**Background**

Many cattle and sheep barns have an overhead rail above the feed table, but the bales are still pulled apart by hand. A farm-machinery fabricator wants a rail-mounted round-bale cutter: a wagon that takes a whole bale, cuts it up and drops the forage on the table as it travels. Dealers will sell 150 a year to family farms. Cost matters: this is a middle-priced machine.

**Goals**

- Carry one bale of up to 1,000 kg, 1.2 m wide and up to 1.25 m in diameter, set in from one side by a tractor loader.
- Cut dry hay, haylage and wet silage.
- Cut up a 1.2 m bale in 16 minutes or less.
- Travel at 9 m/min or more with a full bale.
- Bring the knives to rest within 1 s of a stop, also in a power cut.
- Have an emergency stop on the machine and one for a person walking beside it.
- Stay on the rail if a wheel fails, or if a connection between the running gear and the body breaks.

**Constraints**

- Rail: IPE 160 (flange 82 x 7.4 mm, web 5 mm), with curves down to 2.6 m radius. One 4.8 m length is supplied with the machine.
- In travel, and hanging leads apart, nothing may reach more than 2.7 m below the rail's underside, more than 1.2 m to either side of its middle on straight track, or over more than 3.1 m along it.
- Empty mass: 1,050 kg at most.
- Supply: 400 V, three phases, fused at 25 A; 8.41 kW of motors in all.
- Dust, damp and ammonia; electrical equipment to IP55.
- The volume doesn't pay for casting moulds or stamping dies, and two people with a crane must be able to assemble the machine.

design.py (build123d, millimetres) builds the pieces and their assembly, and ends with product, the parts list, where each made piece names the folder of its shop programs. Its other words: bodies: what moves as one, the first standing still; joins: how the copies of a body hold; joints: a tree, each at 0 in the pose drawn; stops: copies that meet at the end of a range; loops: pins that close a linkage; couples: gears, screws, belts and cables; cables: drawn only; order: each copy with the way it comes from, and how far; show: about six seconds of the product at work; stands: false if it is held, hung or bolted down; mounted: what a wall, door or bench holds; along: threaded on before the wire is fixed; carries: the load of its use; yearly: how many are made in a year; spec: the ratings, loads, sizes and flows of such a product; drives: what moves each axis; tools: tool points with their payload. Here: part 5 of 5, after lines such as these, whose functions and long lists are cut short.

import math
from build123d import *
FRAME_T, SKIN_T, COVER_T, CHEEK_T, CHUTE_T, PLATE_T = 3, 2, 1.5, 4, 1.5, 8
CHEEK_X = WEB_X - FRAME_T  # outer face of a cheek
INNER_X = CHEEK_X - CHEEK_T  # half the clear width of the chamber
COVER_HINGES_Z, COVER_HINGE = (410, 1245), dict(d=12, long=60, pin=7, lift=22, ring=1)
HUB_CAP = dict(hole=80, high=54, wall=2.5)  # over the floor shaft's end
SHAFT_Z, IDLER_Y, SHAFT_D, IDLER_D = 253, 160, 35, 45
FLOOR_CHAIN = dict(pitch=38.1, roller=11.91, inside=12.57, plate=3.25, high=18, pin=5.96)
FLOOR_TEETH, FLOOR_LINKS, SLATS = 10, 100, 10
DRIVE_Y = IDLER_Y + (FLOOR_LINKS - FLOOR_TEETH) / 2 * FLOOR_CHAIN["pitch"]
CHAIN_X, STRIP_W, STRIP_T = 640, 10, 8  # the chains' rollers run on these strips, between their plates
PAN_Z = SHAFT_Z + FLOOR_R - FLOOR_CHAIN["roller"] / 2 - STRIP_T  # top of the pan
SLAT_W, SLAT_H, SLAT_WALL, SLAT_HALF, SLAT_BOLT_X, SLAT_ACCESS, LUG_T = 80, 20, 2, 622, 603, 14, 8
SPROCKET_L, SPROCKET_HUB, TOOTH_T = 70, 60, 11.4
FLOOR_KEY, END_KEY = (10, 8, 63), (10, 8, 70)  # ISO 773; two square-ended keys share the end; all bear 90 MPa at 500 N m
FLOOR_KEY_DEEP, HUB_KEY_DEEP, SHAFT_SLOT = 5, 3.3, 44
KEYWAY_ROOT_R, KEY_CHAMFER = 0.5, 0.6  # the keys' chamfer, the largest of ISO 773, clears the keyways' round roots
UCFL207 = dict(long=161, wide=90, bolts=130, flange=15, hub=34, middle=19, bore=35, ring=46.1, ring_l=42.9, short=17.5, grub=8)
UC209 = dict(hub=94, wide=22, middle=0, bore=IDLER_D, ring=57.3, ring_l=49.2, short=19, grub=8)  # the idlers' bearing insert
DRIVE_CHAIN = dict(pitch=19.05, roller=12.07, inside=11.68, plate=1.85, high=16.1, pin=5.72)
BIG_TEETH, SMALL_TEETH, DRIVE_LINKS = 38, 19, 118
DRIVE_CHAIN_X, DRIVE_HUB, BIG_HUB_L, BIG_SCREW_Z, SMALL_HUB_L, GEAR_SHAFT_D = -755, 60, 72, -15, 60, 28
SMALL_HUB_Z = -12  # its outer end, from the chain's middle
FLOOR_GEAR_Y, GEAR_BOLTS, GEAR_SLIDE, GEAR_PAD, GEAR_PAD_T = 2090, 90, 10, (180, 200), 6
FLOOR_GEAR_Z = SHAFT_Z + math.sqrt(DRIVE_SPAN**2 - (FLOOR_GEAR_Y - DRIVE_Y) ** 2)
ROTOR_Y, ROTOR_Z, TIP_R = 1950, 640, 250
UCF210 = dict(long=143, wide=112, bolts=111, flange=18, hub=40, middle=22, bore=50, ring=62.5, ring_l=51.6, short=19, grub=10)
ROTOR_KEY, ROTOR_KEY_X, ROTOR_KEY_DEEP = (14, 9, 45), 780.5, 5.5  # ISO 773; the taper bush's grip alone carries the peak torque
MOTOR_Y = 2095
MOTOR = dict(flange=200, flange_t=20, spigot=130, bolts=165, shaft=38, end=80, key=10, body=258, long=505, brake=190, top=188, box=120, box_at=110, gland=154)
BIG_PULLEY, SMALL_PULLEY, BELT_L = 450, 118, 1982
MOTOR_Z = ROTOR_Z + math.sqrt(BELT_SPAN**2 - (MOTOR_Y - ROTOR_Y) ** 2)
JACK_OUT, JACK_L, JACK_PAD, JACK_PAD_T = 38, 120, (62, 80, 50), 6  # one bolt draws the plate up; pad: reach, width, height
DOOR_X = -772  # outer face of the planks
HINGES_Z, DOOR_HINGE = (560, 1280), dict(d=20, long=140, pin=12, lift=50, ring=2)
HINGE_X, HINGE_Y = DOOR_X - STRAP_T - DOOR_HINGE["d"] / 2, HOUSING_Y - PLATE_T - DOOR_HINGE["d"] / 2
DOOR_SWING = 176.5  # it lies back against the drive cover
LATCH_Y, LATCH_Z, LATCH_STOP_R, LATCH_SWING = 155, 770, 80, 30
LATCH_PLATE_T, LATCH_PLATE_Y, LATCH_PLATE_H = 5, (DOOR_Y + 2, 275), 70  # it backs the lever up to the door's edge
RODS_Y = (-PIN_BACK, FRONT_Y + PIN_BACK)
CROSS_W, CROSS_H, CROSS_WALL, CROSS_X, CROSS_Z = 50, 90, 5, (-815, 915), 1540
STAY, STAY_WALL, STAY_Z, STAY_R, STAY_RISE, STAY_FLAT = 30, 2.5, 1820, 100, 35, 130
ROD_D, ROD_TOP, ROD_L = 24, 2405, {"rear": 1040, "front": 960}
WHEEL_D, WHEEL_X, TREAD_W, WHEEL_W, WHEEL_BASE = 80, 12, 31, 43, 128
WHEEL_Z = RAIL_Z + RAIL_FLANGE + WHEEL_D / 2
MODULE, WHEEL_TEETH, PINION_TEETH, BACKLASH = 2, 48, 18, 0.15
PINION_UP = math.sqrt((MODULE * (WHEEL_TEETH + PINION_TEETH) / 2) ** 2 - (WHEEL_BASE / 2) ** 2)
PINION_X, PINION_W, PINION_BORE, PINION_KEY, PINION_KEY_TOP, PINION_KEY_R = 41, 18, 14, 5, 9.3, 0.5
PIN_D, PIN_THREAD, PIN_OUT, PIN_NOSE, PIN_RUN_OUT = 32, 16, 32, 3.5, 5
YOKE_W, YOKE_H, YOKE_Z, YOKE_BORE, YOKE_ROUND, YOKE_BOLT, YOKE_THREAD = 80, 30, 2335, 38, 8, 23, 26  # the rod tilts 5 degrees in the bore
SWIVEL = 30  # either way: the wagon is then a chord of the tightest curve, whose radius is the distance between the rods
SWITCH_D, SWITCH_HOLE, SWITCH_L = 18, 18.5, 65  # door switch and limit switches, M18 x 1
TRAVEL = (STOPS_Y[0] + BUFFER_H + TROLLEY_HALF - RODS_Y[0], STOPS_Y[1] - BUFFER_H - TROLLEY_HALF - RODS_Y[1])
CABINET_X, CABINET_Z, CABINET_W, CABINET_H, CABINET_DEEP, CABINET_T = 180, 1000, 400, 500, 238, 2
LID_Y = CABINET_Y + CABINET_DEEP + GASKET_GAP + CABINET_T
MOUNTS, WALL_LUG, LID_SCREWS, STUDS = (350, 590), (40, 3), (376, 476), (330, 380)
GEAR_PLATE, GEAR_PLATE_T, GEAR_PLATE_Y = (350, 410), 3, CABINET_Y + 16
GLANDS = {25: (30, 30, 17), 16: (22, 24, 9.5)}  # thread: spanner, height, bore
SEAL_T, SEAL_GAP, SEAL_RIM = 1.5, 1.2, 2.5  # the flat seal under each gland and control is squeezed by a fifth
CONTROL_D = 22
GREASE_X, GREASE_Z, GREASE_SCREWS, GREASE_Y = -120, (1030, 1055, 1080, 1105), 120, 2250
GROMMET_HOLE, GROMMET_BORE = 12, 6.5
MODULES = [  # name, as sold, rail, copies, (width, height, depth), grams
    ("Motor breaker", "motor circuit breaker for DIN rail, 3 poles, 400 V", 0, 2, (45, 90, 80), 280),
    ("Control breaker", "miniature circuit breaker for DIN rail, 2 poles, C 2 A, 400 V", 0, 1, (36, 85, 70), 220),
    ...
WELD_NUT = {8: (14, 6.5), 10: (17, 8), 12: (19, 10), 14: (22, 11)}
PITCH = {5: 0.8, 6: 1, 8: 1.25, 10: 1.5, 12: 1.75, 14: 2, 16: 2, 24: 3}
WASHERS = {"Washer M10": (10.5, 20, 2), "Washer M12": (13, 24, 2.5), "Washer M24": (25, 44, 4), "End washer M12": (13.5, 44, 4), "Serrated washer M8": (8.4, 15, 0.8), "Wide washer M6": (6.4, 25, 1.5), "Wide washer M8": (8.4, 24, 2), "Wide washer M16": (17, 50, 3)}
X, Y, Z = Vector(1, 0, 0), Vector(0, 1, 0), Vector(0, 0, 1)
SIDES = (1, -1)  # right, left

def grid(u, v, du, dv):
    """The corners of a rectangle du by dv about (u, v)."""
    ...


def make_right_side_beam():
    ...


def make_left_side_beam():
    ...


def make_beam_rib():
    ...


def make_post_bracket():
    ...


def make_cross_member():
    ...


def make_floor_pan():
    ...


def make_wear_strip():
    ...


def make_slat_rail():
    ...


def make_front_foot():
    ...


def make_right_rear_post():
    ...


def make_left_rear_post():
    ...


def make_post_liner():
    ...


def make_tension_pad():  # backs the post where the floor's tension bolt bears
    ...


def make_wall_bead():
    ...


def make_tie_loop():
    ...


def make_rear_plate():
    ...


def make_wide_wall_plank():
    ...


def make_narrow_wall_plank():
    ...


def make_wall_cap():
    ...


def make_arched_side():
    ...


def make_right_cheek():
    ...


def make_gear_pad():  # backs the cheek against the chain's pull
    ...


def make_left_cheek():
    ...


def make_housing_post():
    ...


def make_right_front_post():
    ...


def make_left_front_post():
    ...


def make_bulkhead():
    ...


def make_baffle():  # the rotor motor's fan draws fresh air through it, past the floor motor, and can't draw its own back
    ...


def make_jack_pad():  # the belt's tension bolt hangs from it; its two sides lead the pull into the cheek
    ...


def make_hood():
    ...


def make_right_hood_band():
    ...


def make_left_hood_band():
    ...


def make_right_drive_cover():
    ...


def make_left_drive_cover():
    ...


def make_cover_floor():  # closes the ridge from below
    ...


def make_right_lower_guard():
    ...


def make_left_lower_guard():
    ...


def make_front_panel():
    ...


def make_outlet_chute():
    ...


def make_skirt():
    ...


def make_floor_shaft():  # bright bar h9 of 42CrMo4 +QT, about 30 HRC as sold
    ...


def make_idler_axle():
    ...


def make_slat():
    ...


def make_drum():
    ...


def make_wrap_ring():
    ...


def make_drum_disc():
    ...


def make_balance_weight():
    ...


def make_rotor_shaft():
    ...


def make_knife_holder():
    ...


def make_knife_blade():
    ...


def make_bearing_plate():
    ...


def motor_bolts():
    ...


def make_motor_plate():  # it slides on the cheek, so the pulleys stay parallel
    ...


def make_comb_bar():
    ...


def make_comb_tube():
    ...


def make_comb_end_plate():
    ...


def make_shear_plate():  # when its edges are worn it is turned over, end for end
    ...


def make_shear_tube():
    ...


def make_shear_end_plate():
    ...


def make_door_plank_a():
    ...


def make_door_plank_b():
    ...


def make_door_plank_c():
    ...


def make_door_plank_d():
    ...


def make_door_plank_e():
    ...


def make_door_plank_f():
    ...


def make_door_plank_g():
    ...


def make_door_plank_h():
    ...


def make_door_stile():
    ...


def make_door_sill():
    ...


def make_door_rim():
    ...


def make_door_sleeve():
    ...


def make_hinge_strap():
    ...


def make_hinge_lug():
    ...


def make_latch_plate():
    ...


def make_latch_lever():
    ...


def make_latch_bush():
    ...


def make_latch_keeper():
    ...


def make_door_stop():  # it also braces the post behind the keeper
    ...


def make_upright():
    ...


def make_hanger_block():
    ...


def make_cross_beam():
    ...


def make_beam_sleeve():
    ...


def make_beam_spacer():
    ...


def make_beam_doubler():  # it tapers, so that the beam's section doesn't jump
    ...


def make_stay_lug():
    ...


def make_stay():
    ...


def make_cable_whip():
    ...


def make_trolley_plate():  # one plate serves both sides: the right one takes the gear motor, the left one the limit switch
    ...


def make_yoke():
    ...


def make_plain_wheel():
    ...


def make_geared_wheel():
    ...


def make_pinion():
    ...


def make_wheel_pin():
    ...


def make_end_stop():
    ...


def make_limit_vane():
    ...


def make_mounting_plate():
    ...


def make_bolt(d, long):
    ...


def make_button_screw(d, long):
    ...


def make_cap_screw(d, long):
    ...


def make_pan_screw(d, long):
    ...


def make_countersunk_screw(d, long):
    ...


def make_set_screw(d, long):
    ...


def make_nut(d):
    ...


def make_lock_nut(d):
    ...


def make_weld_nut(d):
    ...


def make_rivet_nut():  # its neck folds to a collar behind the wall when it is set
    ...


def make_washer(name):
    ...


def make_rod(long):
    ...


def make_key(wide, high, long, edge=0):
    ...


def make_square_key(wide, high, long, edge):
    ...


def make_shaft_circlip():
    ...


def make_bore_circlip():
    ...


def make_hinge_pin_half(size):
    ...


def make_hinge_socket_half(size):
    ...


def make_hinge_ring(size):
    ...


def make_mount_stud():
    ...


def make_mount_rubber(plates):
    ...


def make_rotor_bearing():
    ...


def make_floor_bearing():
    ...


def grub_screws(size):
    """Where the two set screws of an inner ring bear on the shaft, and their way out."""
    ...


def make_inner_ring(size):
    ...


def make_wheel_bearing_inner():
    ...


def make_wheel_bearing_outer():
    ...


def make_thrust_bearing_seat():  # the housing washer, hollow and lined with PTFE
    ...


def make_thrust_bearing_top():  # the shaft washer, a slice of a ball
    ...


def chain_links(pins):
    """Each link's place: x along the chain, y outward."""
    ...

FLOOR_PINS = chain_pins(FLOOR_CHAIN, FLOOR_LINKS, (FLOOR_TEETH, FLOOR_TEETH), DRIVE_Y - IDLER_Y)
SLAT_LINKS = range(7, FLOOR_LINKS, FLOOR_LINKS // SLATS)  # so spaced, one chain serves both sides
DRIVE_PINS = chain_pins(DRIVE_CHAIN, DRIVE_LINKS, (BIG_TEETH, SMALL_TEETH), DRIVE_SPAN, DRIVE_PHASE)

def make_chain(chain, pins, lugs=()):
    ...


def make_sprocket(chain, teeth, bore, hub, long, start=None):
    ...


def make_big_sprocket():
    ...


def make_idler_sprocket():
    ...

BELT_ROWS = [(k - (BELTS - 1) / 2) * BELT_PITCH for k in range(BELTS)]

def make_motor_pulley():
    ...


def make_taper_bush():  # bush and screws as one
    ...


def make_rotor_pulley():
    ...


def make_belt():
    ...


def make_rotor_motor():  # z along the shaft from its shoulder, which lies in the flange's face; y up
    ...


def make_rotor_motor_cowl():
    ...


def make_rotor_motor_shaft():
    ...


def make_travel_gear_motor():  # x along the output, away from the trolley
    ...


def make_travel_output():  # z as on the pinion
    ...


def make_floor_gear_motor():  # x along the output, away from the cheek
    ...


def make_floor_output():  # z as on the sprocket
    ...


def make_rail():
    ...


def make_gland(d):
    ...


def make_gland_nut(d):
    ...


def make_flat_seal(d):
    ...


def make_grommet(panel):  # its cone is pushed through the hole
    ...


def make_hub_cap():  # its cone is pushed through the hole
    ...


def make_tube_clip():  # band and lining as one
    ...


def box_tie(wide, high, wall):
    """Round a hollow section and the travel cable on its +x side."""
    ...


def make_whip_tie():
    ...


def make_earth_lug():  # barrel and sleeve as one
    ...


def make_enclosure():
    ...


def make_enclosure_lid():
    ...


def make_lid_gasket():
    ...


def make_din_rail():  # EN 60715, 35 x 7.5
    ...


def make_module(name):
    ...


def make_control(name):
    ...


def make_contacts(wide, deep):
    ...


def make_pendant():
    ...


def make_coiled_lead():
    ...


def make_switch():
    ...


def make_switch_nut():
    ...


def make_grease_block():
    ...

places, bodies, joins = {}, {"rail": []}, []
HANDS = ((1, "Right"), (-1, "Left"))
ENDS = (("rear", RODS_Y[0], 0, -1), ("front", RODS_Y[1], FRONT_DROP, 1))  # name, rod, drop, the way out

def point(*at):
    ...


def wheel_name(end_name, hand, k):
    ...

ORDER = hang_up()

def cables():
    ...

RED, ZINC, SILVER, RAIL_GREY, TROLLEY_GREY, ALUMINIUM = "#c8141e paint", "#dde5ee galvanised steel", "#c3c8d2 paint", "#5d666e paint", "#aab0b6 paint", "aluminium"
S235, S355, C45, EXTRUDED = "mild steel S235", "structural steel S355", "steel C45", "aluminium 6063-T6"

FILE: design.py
MADE = {
    (S235, RED): [
        "Cross member", "Right side beam", "Left side beam", "Beam rib", "Post bracket", "Front foot", "Right cheek", "Left cheek", "Housing post", "Bulkhead",
        "Right front post", "Left front post", "Hood", "Right hood band", "Left hood band", "Hinge lug", "Wrap ring", "Rear plate", "Right rear post", "Left rear post", "Tie loop",
        "Latch keeper", "Door stop", "Arched side", "Front panel", "Right lower guard", "Left lower guard", "Bearing plate", "Motor plate", "Comb end plate", "Drum disc", "Tension pad",
        "Wall bead", "Jack pad", "Gear pad", "Baffle", "Post liner", "Balance weight", "Shear end plate",
    ],
    (S355, RED): ["Floor pan", "Drum", "Knife holder", "Comb tube", "Comb bar", "Rotor shaft", "Shear tube"],
    ("wear steel 450 HB", "black paint"): ["Shear plate"],
    (S235, SILVER): ["Right drive cover", "Left drive cover", "Cover floor"],
    (S235, ZINC): ["Upright", "End stop", "Beam sleeve", "Beam spacer", "Stay lug"],
    (S355, ZINC): ["Slat", "Cross beam", "Beam doubler", "Stay", "Cable whip"],
    (S235, "zinc steel"): ["Hinge strap", "Latch plate", "Latch lever", "Mounting plate"],
    (S235, RAIL_GREY): ["Limit vane"],
    (S235, "dark grey paint"): ["Hanger block"],
    ("structural steel S355MC", TROLLEY_GREY): ["Trolley plate"],
    (C45, "zinc steel"): ["Yoke", "Latch bush", "Plain wheel", "Geared wheel", "Wheel pin"],
    (C45, "black paint"): ["Idler axle"],
    ("alloy steel 42CrMo4", "black paint"): ["Floor shaft"],
    ("alloy steel 42CrMo4", "blackened steel"): ["Knife blade", "Pinion"],
    (EXTRUDED, ALUMINIUM): ["Wide wall plank", "Narrow wall plank", "Wall cap", *[f"Door plank {letter}" for letter in "ABCDEFGH"], "Door stile", "Door sill", "Door rim", "Door sleeve"],
    ("stainless steel 304", "stainless steel"): ["Outlet chute", "Wear strip"],
    ("HDPE", "black plastic"): ["Slat rail"],
    ("rubber EPDM", "black rubber"): ["Skirt"],
}
STANDARD = {"Bolt": "ISO4017", "Button screw": "ISO7380", "Cap screw": "ISO4762", "Countersunk screw": "ISO10642", "Pan screw": "ISO7045", "Set screw": "ISO4026", "Nut": "ISO4032", "Lock nut": "ISO7040", "Washer": "ISO7089"}


def thread(d, start, stop, male=False, pitch=None):
    return {"male": male, "d": d, "pitch": pitch or PITCH[d], "from": [round(v, 3) for v in Vector(start)], "to": [round(v, 3) for v in Vector(stop)]}


def unit(name, material, finish, grams, threads=(), **words):
    return {"bought": name, "material": material, "finish": finish, "grams": grams, **({"threads": list(threads)} if threads else {}), **words}


def ring_threads(size):
    return [thread(size["grub"], at, at + way * ((size["ring"] - size["bore"]) / 2)) for at, way in grub_screws(size)]


def hub_thread(d, bore, hub, z):
    return [thread(d, (0, bore / 2, z), (0, hub / 2, z))]

def bought_units():
    ucf, ucfl = "square flange bearing UCF210 for shaft 50, sealed, with grease inlet", "oval flange bearing UCFL207 for shaft 35, sealed, with grease inlet"
    idler, thrust = "idler sprocket C2060, 10 teeth, on a sealed ball bearing UC209, shaft 45", "axial spherical plain bearing GE25-AW, maintenance-free, 25 x 62 x 22.5"
    ball, lid = "sealed ball bearing 6205-2RS, 25 x 52 x 15", "lid for enclosure 400 x 500, with foam gasket and earth stud"
    pendant = "pendant station, 6 buttons and emergency stop, 24 V, IP65, with holding magnet of 150 N and coiled lead"
    motor = "three-phase brake motor IEC 132M, flange B14, 7.5 kW, 1450 rpm, 400 V, 15 A, IP55, with thermistors and spring-applied brake of 60 N m"
    pulley = "V-belt pulley SPA 450, 4 grooves, with taper clamping bush 2517, bore 50, keyway 14"
    switch = [thread(SWITCH_D, (0, 0, 0), (0, 0, -SWITCH_L), True, 1)]
    floor_gear, travel_gear = "double worm gearbox 150:1 with motor 0.55 kW, 400 V, 9.3 rpm, 300 N m, IP55", "worm gearbox 25:1 with two-pole brake motor 0.18 kW, 400 V, 113 rpm, 11.5 N m, IP55"
    door_hinge, cover_hinge = "weld-on lift-off hinge 20 x 140 with brass ring and grease nipple", "weld-on lift-off hinge 12 x 60 with brass ring"
    mount, buffer = "rubber buffer mount 40 x 30 M8, two studs 23 mm", "rubber stop buffer 40 x 30 M8, stud 23 mm"
    stud = [thread(8, (0, 0, 0), (0, 0, -23), True)]
    lugs = [chain_links(FLOOR_PINS)[k] * Pos(0, 0, SLAT_BOLT_X - CHAIN_X) for k in SLAT_LINKS]
    bosses = [thread(6, (x, y, z), (x, y - 12, z)) for y, pattern in ((GEAR_PLATE_Y, STUDS), (LID_Y - CABINET_T, LID_SCREWS)) for x, z in grid(CABINET_X, CABINET_Z, *pattern)]
    collar, ring = [thread(CONTROL_D, (0, 0, 0), (0, 0, -12), True, 1.5)], [thread(CONTROL_D, (0, 0, 0), (0, 0, 12), pitch=1.5)]
    return {
        "Rail": unit("I-beam IPE 160, 4.8 m, drilled for the stops", S355, RAIL_GREY, 75700),
        "Rotor bearing": unit(ucf, "cast iron", "green paint", 2099),
        "Rotor bearing ring": unit(ucf, "bearing steel 100Cr6", "bright steel", 351, ring_threads(UCF210)),
        "Floor bearing": unit(ucfl, "cast iron", "green paint", 1034),
        "Floor bearing ring": unit(ucfl, "bearing steel 100Cr6", "bright steel", 216, ring_threads(UCFL207)),
        "Idler sprocket": unit(idler, C45, "steel", 1200),
        "Idler ring": unit(idler, "bearing steel 100Cr6", "bright steel", 370, ring_threads(UC209)),
        "Wheel bearing inner": unit(ball, "bearing steel 100Cr6", "ground steel", 46),
        "Wheel bearing outer": unit(ball, "bearing steel 100Cr6", "ground steel", 82),
        "Thrust bearing seat": unit(thrust, "bearing steel 100Cr6", "ground steel", 195),
        "Thrust bearing top": unit(thrust, "bearing steel 100Cr6", "ground steel", 185),
        "Shaft circlip": unit("shaft circlip DIN 471 25 x 1.2, groove 23.9 x 1.3", "spring steel", "blackened spring steel", 1.8),
        "Bore circlip": unit("bore circlip DIN 472 52 x 2, groove 55 x 2.15", "spring steel", "blackened spring steel", 8.8),
        **{name: unit("parallel key DIN6885 A {} x {} x {}, steel C45".format(*key), C45, "bright steel", grams) for name, key, grams in (("Floor key", FLOOR_KEY, 38), ("Rotor key", ROTOR_KEY, 41))},
        "End key": unit("square-ended parallel key DIN6885 B {} x {} x {}, steel C45".format(*END_KEY), C45, "bright steel", 44),
        **{f"Rod M{ROD_D}x{long}": unit(f"threaded rod DIN 976 M{ROD_D} x {long}, grade 10.9, zinc flake", "alloy steel 42CrMo4", "zinc steel", 3 * long, [thread(ROD_D, (0, 0, 0), (0, 0, -long), True)]) for long in ROD_L.values()},
        "Rivet nut": unit("blind rivet nut M8, flat head, sheet 0.5-3, steel", "zinc steel", "zinc steel", 6.7, [thread(8, (0, 0, -8.5), (0, 0, -16.5))]),
        "Floor sprocket": unit("sprocket C2060, 10 teeth, hub 70 long, bore 35, keyway 10", C45, "steel", 1850, hub_thread(8, SHAFT_D, SPROCKET_HUB, SPROCKET_L / 2)),
        "Big sprocket": unit("sprocket 12B-1, 38 teeth, on a weld-on hub 72 long, bore 35, two keyways 10", C45, "steel", 4180, [thread(8, (way * (SHAFT_D / 2 + HUB_KEY_DEEP), 0, BIG_SCREW_Z), (way * DRIVE_HUB / 2, 0, BIG_SCREW_Z)) for way in SIDES]),
        "Small sprocket": unit("sprocket 12B-1, 19 teeth, on a weld-on hub 60 long, bore 28, keyway 8", C45, "steel", 1550, hub_thread(8, GEAR_SHAFT_D, DRIVE_HUB, SMALL_HUB_L / 2)),
        "Floor chain": unit("conveyor roller chain C2060H, 100 pitches, a tapped lug on every tenth", "steel", "steel", 6400, [thread(8, at.position, (at * Pos(0, -LUG_T)).position) for at in lugs]),
        "Drive chain": unit("roller chain 12B-1, simplex, 118 pitches", "steel", "steel", 2800),
        "Belt": unit("banded V-belt 4 x SPA 1982", "rubber", "black rubber", 1200, flexible=True),
        "Motor pulley": unit("V-belt pulley SPA 118, 4 grooves, bore 38, keyway 10", "cast iron", "blackened steel", 3900, hub_thread(8, MOTOR["shaft"], SMALL_PULLEY - 24, BELT_ROWS[2])),
        "Rotor pulley": unit(pulley, "cast iron", "blackened steel", 17000),
        "Taper bush": unit(pulley, "cast iron", "blackened steel", 1050),
        "Rotor motor": unit(motor, "aluminium", "grey paint", 44000, [thread(10, (*at, 0), (*at, -MOTOR["flange_t"])) for at in motor_bolts()]),
        "Rotor motor cowl": unit(motor, "mild steel", "black paint", 2200),
        "Rotor motor shaft": unit(motor, C45, "steel", 15800),
        "Floor gear motor": unit(floor_gear, "aluminium", "grey paint", 15800, [thread(10, (0, *at), (18, *at)) for at in grid(0, 0, GEAR_BOLTS, GEAR_BOLTS)]),
        "Floor gear output": unit(floor_gear, C45, "steel", 900),
        "Travel gear motor": unit(travel_gear, "aluminium", TROLLEY_GREY, 5400),
        "Travel gear output": unit(travel_gear, C45, "steel", 220, [thread(6, (0, 0, 0.5), (0, 0, 18))]),
        "Door hinge pin": unit(door_hinge, S235, RED, 208),
        "Door hinge socket": unit(door_hinge, S235, "zinc steel", 123),
        "Door hinge ring": unit(door_hinge, "brass", "brass", 3),
        "Cover hinge pin": unit(cover_hinge, S235, RED, 32),
        "Cover hinge socket": unit(cover_hinge, S235, SILVER, 19),
        "Cover hinge ring": unit(cover_hinge, "brass", "brass", 0.6),
        "Mount stud": unit(mount, "zinc steel", "zinc steel", 28, stud),
        "Mount rubber": unit(mount, "rubber, 55 shore a", "black", 37, flexible=True),
        "Buffer stud": unit(buffer, "zinc steel", "zinc steel", 28, stud),
        "Buffer": unit(buffer, "rubber, 55 shore a", "black", 40, flexible=True),
        **{f"Weld nut M{d}": unit(f"hexagon weld nut DIN 929 M{d}", S235, RED, round(d**3 / 90), [thread(d, (0, 0, 0), (0, 0, high))]) for d, (_, high) in WELD_NUT.items()},
        **{name: unit(f"large or penny washer {name.split()[-1]}, {outside} x {thick}, zinc steel", "zinc steel", "zinc steel", round((outside**2 - bore**2) * thick * 0.0062, 1)) for name, (bore, outside, thick) in WASHERS.items() if "Wide" in name},
        **{f"Gland M{d}": unit(f"cable gland M{d} x 1.5, cable up to {bore} mm, nylon, IP68", "pa6", "light grey", d - 6, [thread(d, (0, 0, 0), (0, 0, -9), True, 1.5)]) for d, (_, _, bore) in GLANDS.items()},
        **{f"Gland nut M{d}": unit(f"gland lock nut M{d} x 1.5, nylon", "pa6", "light grey", 3, [thread(d, (0, 0, 0), (0, 0, 5), pitch=1.5)]) for d in GLANDS},
        **{f"Flat seal M{d}": unit(f"flat sealing ring, EPDM, {d} x {d + 2 * SEAL_RIM:g} x {SEAL_T}", "rubber EPDM", "black rubber", 0.3) for d in (*GLANDS, CONTROL_D)},
        "Enclosure": unit("steel enclosure 400 x 500 x 240, IP65, with wall lugs and earth stud", "mild steel", "light grey paint", 8500, bosses),
        "Enclosure lid": unit(lid, "mild steel", "light grey paint", 2400),
        "Serrated washer M8": unit("serrated lock washer DIN 6798 A M8, 15 x 0.8", "zinc steel", "zinc steel", 0.7),
        "Earth lug": unit("insulated cable lug for a screw M8 and 6 mm2", "copper, tinned", "tin", 2.4),
        "End washer M12": unit("washer DIN 440 R for M12, 44 x 4, zinc steel", "zinc steel", "zinc steel", 43),
        "Hub cap": unit("push-in shaft-end cap, EPDM, hole {hole}, {high} high".format(**HUB_CAP), "rubber EPDM", "black rubber", 57),
        "Tube clip": unit("rubber-lined steel clip for a 6 mm tube and one M5 screw", "zinc steel", "zinc steel", 5),
        **{name: unit(f"cable tie 4.8 x {long}, nylon, 220 N", "pa66", finish, 1.6, flexible=True) for name, long, finish in (("Stay tie", 200, "light grey plastic"), ("Beam tie", 360, "white plastic"))},
        "Whip tie": unit("cable tie 4.8 x 200, coated stainless steel, 900 N", "stainless steel 304", "black plastic", 3, flexible=True),
        "Lid gasket": unit(lid, "foam", "black", 25),
        **{name: unit(f"push-in cable grommet, EPDM, hole {GROMMET_HOLE}, bore {GROMMET_BORE}, wall {t}", "rubber EPDM", "black rubber", 1) for name, t in (("Cheek grommet", CHEEK_T), ("Foot grommet", FRAME_T))},
        "DIN rail": unit("top-hat rail EN 60715, 35 x 7.5, 340 long", "zinc steel", "zinc steel", 125),
        **{name: unit(sold, "pa6", "light grey plastic", grams) for name, sold, _, _, _, grams in MODULES},
        "Isolator": unit("lockable handle 64 x 64 of a main switch, 22 mm hole, IP65", "pa6", "red plastic", 60, collar),
        "Emergency stop": unit("emergency stop head 22 mm, 40 mm mushroom, twist release, IP65", "pa6", "red plastic", 28, collar),
        "Start button": unit("push button head 22 mm, flush, green, IP65", "pa6", "green plastic", 18, collar),
        "Stop button": unit("push button head 22 mm, flush, red, IP65", "pa6", "red plastic", 18, collar),
        "Floor switch": unit("selector head 22 mm, 3 positions, maintained, IP65", "pa6", "black plastic", 22, collar),
        "Travel switch": unit("selector head 22 mm, 3 positions, spring return, IP65", "pa6", "black plastic", 22, collar),
        "Contact block": unit("contact block with fixing ring for a 22 mm head, 2 contacts, 24 V", "pa6", "grey plastic", 32, ring),
        "Isolator contacts": unit("main switch body, 3 poles, 32 A, 400 V, with fixing ring", "pa6", "grey plastic", 150, ring),
        "Pendant": unit(pendant, "pa6", "yellow plastic", 450),
        "Coiled lead": unit(pendant, "TPU", "light grey plastic", 260, flexible=True),
        "Door switch": unit("inductive safety switch M18 x 1, 24 V, range 5 mm in aluminium, IP67", "brass", "nickel", 70, switch),
        "Limit switch": unit("inductive switch M18 x 1, non-flush, 24 V, normally closed, range 12 mm in steel, IP67", "brass", "nickel", 70, switch),
        "Switch nut": unit("hex lock nut M18x1, 24 across flats, 4 high", "brass", "nickel", 8, [thread(SWITCH_D, (0, 0, 0), (0, 0, 4), pitch=1)]),
        "Grease block": unit("grease nipple block, 4 ways, for tube 6 mm", "aluminium", "aluminium", 200, [thread(6, (0, way * GREASE_SCREWS / 2, 0), (0, way * GREASE_SCREWS / 2, 14)) for way in SIDES]),
    }


def pieces():
    table = {name: {"folder": name.lower().replace(" ", "_"), "material": material, "finish": finish} for (material, finish), names in MADE.items() for name in names}
    table |= bought_units()
    for name in places:
        kind, _, size = name.rpartition(" ")
        if kind in STANDARD and name not in table:
            table[name] = {"bought": f"{STANDARD[kind]} {size}"}
    table["Wheel pin"]["threads"] = [thread(PIN_THREAD, (0, 0, PIN_RUN_OUT), (0, 0, PIN_OUT), True)]
    return table


# ---------------------------------------------------------------- motion


def hinge(name, on, at, axis=X, **words):
    return {"name": name, "type": "hinge", "on": on, "moves": words.pop("moves", name), "at": point(at), "axis": list(axis), **words}


def copy_on(body, name):
    return next(copy for copy in bodies[body] if copy.rpartition("-")[0] == name)


def motion():
    joints = [
        {"name": "travel", "type": "slide", "on": "rail", "moves": "rear trolley", "at": point(0, RODS_Y[0], WHEEL_Z), "axis": list(Y), "range": list(TRAVEL)},
        hinge("rear swivel", "rear trolley", (0, RODS_Y[0], YOKE_Z), Z, moves="wagon", range=[-SWIVEL, SWIVEL]),
        hinge("front swivel", "wagon", (0, RODS_Y[1], YOKE_Z), Z, moves="front trolley", range=[-SWIVEL, SWIVEL]),
        hinge("rotor", "wagon", (0, ROTOR_Y, ROTOR_Z)),
        hinge("rotor motor", "wagon", (CHEEK_X, MOTOR_Y, MOTOR_Z)),
        hinge("floor", "wagon", (0, DRIVE_Y, SHAFT_Z), -X, moves="floor shaft"),
        hinge("floor gear", "wagon", (-INNER_X, FLOOR_GEAR_Y, FLOOR_GEAR_Z), -X),
        hinge("door", "wagon", (HINGE_X, HINGE_Y, HINGES_Z[0]), -Z, range=[0, DOOR_SWING], after={"latch": LATCH_SWING}, holds_by=["Latch lever-1", "Latch keeper-1"]),
        hinge("latch", "door", (DOOR_X - LATCH_PLATE_T, LATCH_Y, LATCH_Z), range=[0, LATCH_SWING], holds_by="hand"),
    ]
    couples = [
        {"follows": "rotor motor", "drive": "rotor", "between": ["Motor pulley-1", "Rotor pulley-1"], "belt": "Belt-1"},
        {"follows": "floor gear", "drive": "floor", "between": ["Small sprocket-1", "Big sprocket-1"], "belt": "Drive chain-1"},
    ]
    for k, (way, hand) in enumerate(HANDS):
        idler = f"{hand} idler".lower()
        joints.append(hinge(idler, "wagon", (way * CHAIN_X, IDLER_Y, SHAFT_Z), -X))
        couples.append({"follows": idler, "drive": "floor", "between": [f"Idler sprocket-{k + 1}", f"Floor sprocket-{k + 1}"], "belt": f"Floor chain-{k + 1}"})
    for name, y, _, _ in ENDS:
        trolley, pinion = f"{name} trolley", f"{name} pinion"
        joints.append(hinge(pinion, trolley, (PINION_X, y, WHEEL_Z + PINION_UP)))
        for way, hand in HANDS:
            for k, along in enumerate(SIDES):
                wheel = wheel_name(name, hand, k)
                copy = copy_on(wheel, "Geared wheel" if way > 0 else "Plain wheel")
                joints.append(hinge(wheel, trolley, (way * (WHEEL_X + TREAD_W / 2), y + along * WHEEL_BASE / 2, WHEEL_Z)))
                if way > 0 and k:
                    couples.append({"follows": wheel, "drive": pinion, "ratio": -PINION_TEETH / WHEEL_TEETH, "between": [copy, copy_on(pinion, "Pinion")]})
                    continue
                couples.append({"follows": wheel, "drive": "travel", "between": [copy, "Rail-1"], "friction": True})
                if way > 0:
                    couples.append({"follows": pinion, "drive": wheel, "ratio": -WHEEL_TEETH / PINION_TEETH, "between": [copy_on(pinion, "Pinion"), copy]})
    return joints, couples


def copies(name, piece):
    return [at * piece for at in places[name]]


if __name__ == "__main__":
    assembly = Compound(children=[
        *copies("Rail", make_rail()),  # Rail
        *copies("Limit vane", make_limit_vane()),  # Limit vane
        *copies("Limit switch", make_switch()),  # Limit switch
        *copies("Trolley plate", make_trolley_plate()),  # Trolley plate
        *copies("Wheel pin", make_wheel_pin()),  # Wheel pin
        *copies("Travel gear motor", make_travel_gear_motor()),  # Travel gear motor
        *copies("Travel gear output", make_travel_output()),  # Travel gear output
        *copies("Yoke", make_yoke()),  # Yoke
        *copies("Bolt M12x30", make_bolt(12, 30)),  # Bolt M12x30
        *copies("Button screw M8x20", make_button_screw(8, 20)),  # Button screw M8x20
        *copies("Pinion", make_pinion()),  # Pinion
        *copies("Wide washer M6", make_washer("Wide washer M6")),  # Wide washer M6
        *copies("Bolt M6x16", make_bolt(6, 16)),  # Bolt M6x16
        *copies("Geared wheel", make_geared_wheel()),  # Geared wheel
        *copies("Wheel bearing outer", make_wheel_bearing_outer()),  # Wheel bearing outer
        *copies("Wheel bearing inner", make_wheel_bearing_inner()),  # Wheel bearing inner
        *copies("Bore circlip", make_bore_circlip()),  # Bore circlip
        *copies("Shaft circlip", make_shaft_circlip()),  # Shaft circlip
        *copies("Plain wheel", make_plain_wheel()),  # Plain wheel
        *copies("Thrust bearing seat", make_thrust_bearing_seat()),  # Thrust bearing seat
        *copies("Thrust bearing top", make_thrust_bearing_top()),  # Thrust bearing top
        *copies("Rod M24x1040", make_rod(ROD_L["rear"])),  # Rod M24x1040
        *copies("Nut M24", make_nut(24)),  # Nut M24
        *copies("Lock nut M24", make_lock_nut(24)),  # Lock nut M24
        *copies("End stop", make_end_stop()),  # End stop
        *copies("Buffer stud", make_mount_stud()),  # Buffer stud
        *copies("Buffer", make_mount_rubber(1)),  # Buffer
        *copies("Lock nut M8", make_lock_nut(8)),  # Lock nut M8
        *copies("Bolt M12x40", make_bolt(12, 40)),  # Bolt M12x40
        *copies("Lock nut M12", make_lock_nut(12)),  # Lock nut M12
        *copies("Rod M24x960", make_rod(ROD_L["front"])),  # Rod M24x960
        *copies("Floor pan", make_floor_pan()),  # Floor pan
        *copies("Cross member", make_cross_member()),  # Cross member
        *copies("Wear strip", make_wear_strip()),  # Wear strip
        *copies("Slat rail", make_slat_rail()),  # Slat rail
        *copies("Bolt M5x10", make_bolt(5, 10)),  # Bolt M5x10
        *copies("Countersunk screw M6x20", make_countersunk_screw(6, 20)),  # Countersunk screw M6x20
        *copies("Lock nut M6", make_lock_nut(6)),  # Lock nut M6
        *copies("Right side beam", make_right_side_beam()),  # Right side beam
        *copies("Post bracket", make_post_bracket()),  # Post bracket
        *copies("Front foot", make_front_foot()),  # Front foot
        *copies("Weld nut M10", make_weld_nut(10)),  # Weld nut M10
        *copies("Beam rib", make_beam_rib()),  # Beam rib
        *copies("Weld nut M8", make_weld_nut(8)),  # Weld nut M8
        *copies("Right cheek", make_right_cheek()),  # Right cheek
        *copies("Weld nut M12", make_weld_nut(12)),  # Weld nut M12
        *copies("Weld nut M14", make_weld_nut(14)),  # Weld nut M14
        *copies("Housing post", make_housing_post()),  # Housing post
        *copies("Left side beam", make_left_side_beam()),  # Left side beam
        *copies("Left cheek", make_left_cheek()),  # Left cheek
        *copies("Wrap ring", make_wrap_ring()),  # Wrap ring
        *copies("Gear pad", make_gear_pad()),  # Gear pad
        *copies("Bulkhead", make_bulkhead()),  # Bulkhead
        *copies("Jack pad", make_jack_pad()),  # Jack pad
        *copies("Right front post", make_right_front_post()),  # Right front post
        *copies("Cover hinge pin", make_hinge_pin_half(COVER_HINGE)),  # Cover hinge pin
        *copies("Left front post", make_left_front_post()),  # Left front post
        *copies("Hood", make_hood()),  # Hood
        *copies("Right hood band", make_right_hood_band()),  # Right hood band
        *copies("Left hood band", make_left_hood_band()),  # Left hood band
        *copies("Hinge lug", make_hinge_lug()),  # Hinge lug
        *copies("Door hinge pin", make_hinge_pin_half(DOOR_HINGE)),  # Door hinge pin
        *copies("Cheek grommet", make_grommet(CHEEK_T)),  # Cheek grommet
        *copies("Foot grommet", make_grommet(FRAME_T)),  # Foot grommet
        *copies("Floor shaft", make_floor_shaft()),  # Floor shaft
        *copies("Idler axle", make_idler_axle()),  # Idler axle
        *copies("Floor key", make_key(*FLOOR_KEY, KEY_CHAMFER)),  # Floor key
        *copies("Floor sprocket", make_sprocket(FLOOR_CHAIN, FLOOR_TEETH, SHAFT_D, SPROCKET_HUB, SPROCKET_L)),  # Floor sprocket
        *copies("Set screw M8x12", make_set_screw(8, 12)),  # Set screw M8x12
        *copies("Idler sprocket", make_idler_sprocket()),  # Idler sprocket
        *copies("Idler ring", make_inner_ring(UC209)),  # Idler ring
        *copies("Set screw M8x8", make_set_screw(8, 8)),  # Set screw M8x8
        *copies("Floor bearing", make_floor_bearing()),  # Floor bearing
        *copies("Floor bearing ring", make_inner_ring(UCFL207)),  # Floor bearing ring
        *copies("Bolt M14x40", make_bolt(14, 40)),  # Bolt M14x40
        *copies("Lock nut M14", make_lock_nut(14)),  # Lock nut M14
        *copies("End key", make_square_key(*END_KEY, KEY_CHAMFER)),  # End key
        *copies("Big sprocket", make_big_sprocket()),  # Big sprocket
        *copies("End washer M12", make_washer("End washer M12")),  # End washer M12
        *copies("Set screw M8x10", make_set_screw(8, 10)),  # Set screw M8x10
        *copies("Floor chain", make_chain(FLOOR_CHAIN, FLOOR_PINS, SLAT_LINKS)),  # Floor chain
        *copies("Slat", make_slat()),  # Slat
        *copies("Cap screw M8x12", make_cap_screw(8, 12)),  # Cap screw M8x12
        *copies("Rear plate", make_rear_plate()),  # Rear plate
        *copies("Right rear post", make_right_rear_post()),  # Right rear post
        *copies("Tie loop", make_tie_loop()),  # Tie loop
        *copies("Tension pad", make_tension_pad()),  # Tension pad
        *copies("Wall bead", make_wall_bead()),  # Wall bead
        *copies("Upright", make_upright()),  # Upright
        *copies("Bolt M12x25", make_bolt(12, 25)),  # Bolt M12x25
        *copies("Bolt M10x20", make_bolt(10, 20)),  # Bolt M10x20
        *copies("Left rear post", make_left_rear_post()),  # Left rear post
        *copies("Latch keeper", make_latch_keeper()),  # Latch keeper
        *copies("Door stop", make_door_stop()),  # Door stop
        *copies("Post liner", make_post_liner()),  # Post liner
        *copies("Nut M16", make_nut(16)),  # Nut M16
        *copies("Wide washer M16", make_washer("Wide washer M16")),  # Wide washer M16
        *copies("Bolt M16x220", make_bolt(16, 220)),  # Bolt M16x220
        *copies("Wide wall plank", make_wide_wall_plank()),  # Wide wall plank
        *copies("Rivet nut", make_rivet_nut()),  # Rivet nut
        *copies("Narrow wall plank", make_narrow_wall_plank()),  # Narrow wall plank
        *copies("Wall cap", make_wall_cap()),  # Wall cap
        *copies("Button screw M8x25", make_button_screw(8, 25)),  # Button screw M8x25
        *copies("Bolt M12x120", make_bolt(12, JACK_L)),  # Bolt M12x120
        *copies("Drum", make_drum()),  # Drum
        *copies("Rotor shaft", make_rotor_shaft()),  # Rotor shaft
        *copies("Drum disc", make_drum_disc()),  # Drum disc
        *copies("Balance weight", make_balance_weight()),  # Balance weight
        *copies("Knife holder", make_knife_holder()),  # Knife holder
        *copies("Knife blade", make_knife_blade()),  # Knife blade
        *copies("Bolt M10x30", make_bolt(10, 30)),  # Bolt M10x30
        *copies("Lock nut M10", make_lock_nut(10)),  # Lock nut M10
        *copies("Rotor bearing", make_rotor_bearing()),  # Rotor bearing
        *copies("Rotor bearing ring", make_inner_ring(UCF210)),  # Rotor bearing ring
        *copies("Set screw M10x10", make_set_screw(10, 10)),  # Set screw M10x10
        *copies("Bearing plate", make_bearing_plate()),  # Bearing plate
        *copies("Tube clip", make_tube_clip()),  # Tube clip
        *copies("Pan screw M5x6", make_pan_screw(5, 6)),  # Pan screw M5x6
        *copies("Comb tube", make_comb_tube()),  # Comb tube
        *copies("Comb bar", make_comb_bar()),  # Comb bar
        *copies("Comb end plate", make_comb_end_plate()),  # Comb end plate
        *copies("Shear tube", make_shear_tube()),  # Shear tube
        *copies("Shear end plate", make_shear_end_plate()),  # Shear end plate
        *copies("Shear plate", make_shear_plate()),  # Shear plate
        *copies("Bolt M10x80", make_bolt(10, 80)),  # Bolt M10x80
        *copies("Bolt M16x45", make_bolt(16, 45)),  # Bolt M16x45
        *copies("Lock nut M16", make_lock_nut(16)),  # Lock nut M16
        *copies("Rotor motor", make_rotor_motor()),  # Rotor motor
        *copies("Rotor motor cowl", make_rotor_motor_cowl()),  # Rotor motor cowl
        *copies("Rotor motor shaft", make_rotor_motor_shaft()),  # Rotor motor shaft
        *copies("Motor plate", make_motor_plate()),  # Motor plate
        *copies("Washer M12", make_washer("Washer M12")),  # Washer M12
        *copies("Nut M12", make_nut(12)),  # Nut M12
        *copies("Baffle", make_baffle()),  # Baffle
        *copies("Washer M10", make_washer("Washer M10")),  # Washer M10
        *copies("Motor pulley", make_motor_pulley()),  # Motor pulley
        *copies("Rotor key", make_key(*ROTOR_KEY)),  # Rotor key
        *copies("Rotor pulley", make_rotor_pulley()),  # Rotor pulley
        *copies("Taper bush", make_taper_bush()),  # Taper bush
        *copies("Belt", make_belt()),  # Belt
        *copies("Floor gear motor", make_floor_gear_motor()),  # Floor gear motor
        *copies("Floor gear output", make_floor_output()),  # Floor gear output
        *copies("Bolt M10x25", make_bolt(10, 25)),  # Bolt M10x25
        *copies("Small sprocket", make_sprocket(DRIVE_CHAIN, SMALL_TEETH, GEAR_SHAFT_D, DRIVE_HUB, SMALL_HUB_L, SMALL_HUB_Z)),  # Small sprocket
        *copies("Drive chain", make_chain(DRIVE_CHAIN, DRIVE_PINS)),  # Drive chain
        *copies("Outlet chute", make_outlet_chute()),  # Outlet chute
        *copies("Skirt", make_skirt()),  # Skirt
        *copies("Wide washer M8", make_washer("Wide washer M8")),  # Wide washer M8
        *copies("Bolt M8x25", make_bolt(8, 25)),  # Bolt M8x25
        *copies("Arched side", make_arched_side()),  # Arched side
        *copies("Bolt M8x20", make_bolt(8, 20)),  # Bolt M8x20
        *copies("Door switch", make_switch()),  # Door switch
        *copies("Switch nut", make_switch_nut()),  # Switch nut
        *copies("Door sill", make_door_sill()),  # Door sill
        *copies("Door plank A", make_door_plank_a()),  # Door plank A
        *copies("Door plank B", make_door_plank_b()),  # Door plank B
        *copies("Door plank C", make_door_plank_c()),  # Door plank C
        *copies("Door plank D", make_door_plank_d()),  # Door plank D
        *copies("Door plank E", make_door_plank_e()),  # Door plank E
        *copies("Door plank F", make_door_plank_f()),  # Door plank F
        *copies("Door plank G", make_door_plank_g()),  # Door plank G
        *copies("Door plank H", make_door_plank_h()),  # Door plank H
        *copies("Door stile", make_door_stile()),  # Door stile
        *copies("Door rim", make_door_rim()),  # Door rim
        *copies("Door sleeve", make_door_sleeve()),  # Door sleeve
        *copies("Hinge strap", make_hinge_strap()),  # Hinge strap
        *copies("Door hinge socket", make_hinge_socket_half(DOOR_HINGE)),  # Door hinge socket
        *copies("Button screw M8x45", make_button_screw(8, 45)),  # Button screw M8x45
        *copies("Door hinge ring", make_hinge_ring(DOOR_HINGE)),  # Door hinge ring
        *copies("Latch plate", make_latch_plate()),  # Latch plate
        *copies("Latch lever", make_latch_lever()),  # Latch lever
        *copies("Latch bush", make_latch_bush()),  # Latch bush
        *copies("Button screw M8x55", make_button_screw(8, 55)),  # Button screw M8x55
        *copies("Front panel", make_front_panel()),  # Front panel
        *copies("Flat seal M25", make_flat_seal(25)),  # Flat seal M25
        *copies("Gland M25", make_gland(25)),  # Gland M25
        *copies("Gland nut M25", make_gland_nut(25)),  # Gland nut M25
        *copies("Flat seal M16", make_flat_seal(16)),  # Flat seal M16
        *copies("Gland M16", make_gland(16)),  # Gland M16
        *copies("Gland nut M16", make_gland_nut(16)),  # Gland nut M16
        *copies("Grease block", make_grease_block()),  # Grease block
        *copies("Bolt M6x12", make_bolt(6, 12)),  # Bolt M6x12
        *copies("Mount stud", make_mount_stud()),  # Mount stud
        *copies("Mount rubber", make_mount_rubber(2)),  # Mount rubber
        *copies("Bolt M8x16", make_bolt(8, 16)),  # Bolt M8x16
        *copies("Serrated washer M8", make_washer("Serrated washer M8")),  # Serrated washer M8
        *copies("Earth lug", make_earth_lug()),  # Earth lug
        *copies("Enclosure", make_enclosure()),  # Enclosure
        *copies("Mounting plate", make_mounting_plate()),  # Mounting plate
        *copies("DIN rail", make_din_rail()),  # DIN rail
        *copies("Pan screw M5x12", make_pan_screw(5, 12)),  # Pan screw M5x12
        *copies("Lock nut M5", make_lock_nut(5)),  # Lock nut M5
        *copies("Motor breaker", make_module("Motor breaker")),  # Motor breaker
        *copies("Control breaker", make_module("Control breaker")),  # Control breaker
        *copies("Power supply", make_module("Power supply")),  # Power supply
        *copies("Safety relay", make_module("Safety relay")),  # Safety relay
        *copies("Current relay", make_module("Current relay")),  # Current relay
        *copies("Logic relay", make_module("Logic relay")),  # Logic relay
        *copies("Contactor", make_module("Contactor")),  # Contactor
        *copies("Soft starter", make_module("Soft starter")),  # Soft starter
        *copies("Brake relay", make_module("Brake relay")),  # Brake relay
        *copies("Floor inverter", make_module("Floor inverter")),  # Floor inverter
        *copies("Travel inverter", make_module("Travel inverter")),  # Travel inverter
        *copies("Terminal row", make_module("Terminal row")),  # Terminal row
        *copies("Enclosure lid", make_enclosure_lid()),  # Enclosure lid
        *copies("Lid gasket", make_lid_gasket()),  # Lid gasket
        *copies("Flat seal M22", make_flat_seal(22)),  # Flat seal M22
        *copies("Isolator", make_control("Isolator")),  # Isolator
        *copies("Isolator contacts", make_contacts(52, 70)),  # Isolator contacts
        *copies("Emergency stop", make_control("Emergency stop")),  # Emergency stop
        *copies("Contact block", make_contacts(30, 45)),  # Contact block
        *copies("Start button", make_control("Start button")),  # Start button
        *copies("Stop button", make_control("Stop button")),  # Stop button
        *copies("Floor switch", make_control("Floor switch")),  # Floor switch
        *copies("Travel switch", make_control("Travel switch")),  # Travel switch
        *copies("Pendant", make_pendant()),  # Pendant

        *copies("Coiled lead", make_coiled_lead()),  # Coiled lead
        *copies("Right drive cover", make_right_drive_cover()),  # Right drive cover
        *copies("Right lower guard", make_right_lower_guard()),  # Right lower guard
        *copies("Left lower guard", make_left_lower_guard()),  # Left lower guard
        *copies("Hub cap", make_hub_cap()),  # Hub cap
        *copies("Cover floor", make_cover_floor()),  # Cover floor
        *copies("Cover hinge socket", make_hinge_socket_half(COVER_HINGE)),  # Cover hinge socket
        *copies("Cover hinge ring", make_hinge_ring(COVER_HINGE)),  # Cover hinge ring
        *copies("Left drive cover", make_left_drive_cover()),  # Left drive cover
        *copies("Cross beam", make_cross_beam()),  # Cross beam
        *copies("Beam spacer", make_beam_spacer()),  # Beam spacer
        *copies("Beam doubler", make_beam_doubler()),  # Beam doubler
        *copies("Beam sleeve", make_beam_sleeve()),  # Beam sleeve
        *copies("Bolt M16x140", make_bolt(16, 140)),  # Bolt M16x140
        *copies("Hanger block", make_hanger_block()),  # Hanger block
        *copies("Bolt M12x80", make_bolt(12, 80)),  # Bolt M12x80
        *copies("Cable whip", make_cable_whip()),  # Cable whip
        *copies("Stay", make_stay()),  # Stay
        *copies("Stay lug", make_stay_lug()),  # Stay lug
        *copies("Bolt M10x60", make_bolt(10, 60)),  # Bolt M10x60
        *copies("Stay tie", box_tie(STAY, STAY, STAY_WALL)),  # Stay tie
        *copies("Beam tie", box_tie(CROSS_W, CROSS_H, CROSS_WALL)),  # Beam tie
        *copies("Whip tie", make_whip_tie()),  # Whip tie
        *copies("Washer M24", make_washer("Washer M24")),  # Washer M24
    ])

JOINTS, COUPLES = motion()
product = {
    "name": "Rail-hung round-bale cutter",
    "yearly": 150,
    "pieces": pieces(),
    "bodies": bodies,
    "joins": joins,
    "joints": JOINTS,
    "loops": [  # both pairs of the front trolley's flanged wheels run on the rail, too
        {"between": ["rail", "front trolley"], "type": "slot", "along": list(Y), "at": point(0, RODS_Y[1] + way * WHEEL_BASE / 2, WHEEL_Z), "axis": list(Z)} for way in SIDES
    ],
    "couples": COUPLES,
    "stops": [
        {"joint": "travel", "at": TRAVEL[0], "between": ["Trolley plate-1", "Buffer-1"]},
        {"joint": "travel", "at": TRAVEL[1], "between": ["Trolley plate-3", "Buffer-3"]},
        {"joint": "door", "at": 0, "between": ["Door plank A-1", "Door stop-1"]},
        {"joint": "door", "at": DOOR_SWING, "between": ["Door sill-1", "Left drive cover-1"]},
        {"joint": "latch", "at": 0, "between": ["Latch lever-1", "Latch bush-2"]},
        {"joint": "latch", "at": LATCH_SWING, "between": ["Latch lever-1", "Latch bush-2"]},
    ],
    "drives": [
        {"joint": "travel", "by": ["Travel gear motor-1", "Travel gear output-1"], "rated": 750, "peak": 1500, "speed": 177, "brake": True},  # the front trolley's motor gives as much again
        {"joint": "rotor", "by": ["Rotor motor-1", "Rotor motor shaft-1"], "rated": 180, "peak": 450, "speed": 2280, "brake": True},
        {"joint": "floor", "by": ["Floor gear motor-1", "Floor gear output-1"], "rated": 500, "peak": 750, "speed": 28, "brake": True},  # it has no brake, but its worms lock themselves
    ],
    "tools": [{"on": "Floor pan-1", "at": point(0, 900, PAN_Z), "payload_kg": 1000}],
    # Supply 400 V, 3 phases, fused 25 A in the barn: trailing cable 5 x 4 mm2 -> terminals -> isolator -> two contactors in series -> two motor breakers.
    # Beyond the whip the trailing cable runs on to the barn's own festoon
    # Rotor motor, 15 A: breaker 1 -> current relay -> soft starter -> cable 4 x 2.5 + 4 x 0.75 mm2. The small cores take its thermistors to the soft starter, and its brake, 0.2 A, to the brake relay on breaker 2.
    # Floor motor, 1.5 A: breaker 2 -> floor inverter -> screened cable 4 x 1.5 mm2. The inverter sets 0.5 to 1.8 m/min, and 2.5 at 71 Hz for wet silage, holds the shaft's torque under 750 N m, and trips on a stall.
    # Travel motors and their brakes, 2 x 0.7 A: breaker 2 -> travel inverter, with a ramp of 1 s -> two hybrid cables 10 x 0.5 mm2, of which three cores serve the trolley's limit switch.
    # 24 V, 2.5 A: isolator -> control breaker -> power supply -> safety relay, logic relay, current relay, lid controls, pendant (coiled lead), door switch (cable 4 x 0.34 mm2), limit switches.
    # Safety relay. In: both emergency stops, the door switch, and start as its reset. Out: both contactors and both inverters' safe torque off, all at once.
    # Without current the brakes close by their springs, in a power cut too: 230 N m stop the rotor in 0.6 s, before the door is open.
    # Logic relay, 12 in: start, stop, floor both ways, travel both ways (lid and pendant side by side), two limit switches, current relay, rotor at speed, faults, safety relay.
    # 6 out: soft starter, brake relay, and both ways of each inverter. The floor feeds only while the rotor is at speed and not overloaded, and runs back for 10 s at most.
    # A limit switch bars travel toward its end of the rail. After a stop nothing starts until its switch has been at 0.
    # The cabinet is shut against dust; its walls shed the 110 W of its devices at 24 K over the barn's air.
    # Each motor has an earth core, which also earths the trolley that it is bolted to; box, lid and frame each have an earth wire to a stud of their own.
    "cables": cables(),
    "order": ORDER,
    "show": [
        {"move": {"latch": LATCH_SWING}, "seconds": 0.4},
        {"move": {"door": 90}, "seconds": 1},
        {"move": {"door": 0}, "seconds": 1},
        {"move": {"latch": 0}, "seconds": 0.4},
        {"move": {"rotor": 720}, "seconds": 0.8},
        {"move": {"rotor": 3600, "floor": 360, "travel": 1500}, "seconds": 3.4, "steady": True},
    ],
    "carries": [{"on": ["Floor pan-1"], "newtons": 9800}],
    "stands": False,
    "mounted": ["Rail-1"],
    "spec": {
        "grams": 876000,
        "volts": 400,
        "watts": 8410,
        "ip": 55,
        "loads": [{"joint": "rotor", "newton_metres": 180}, {"joint": "floor", "newton_metres": 500}],
    },
}
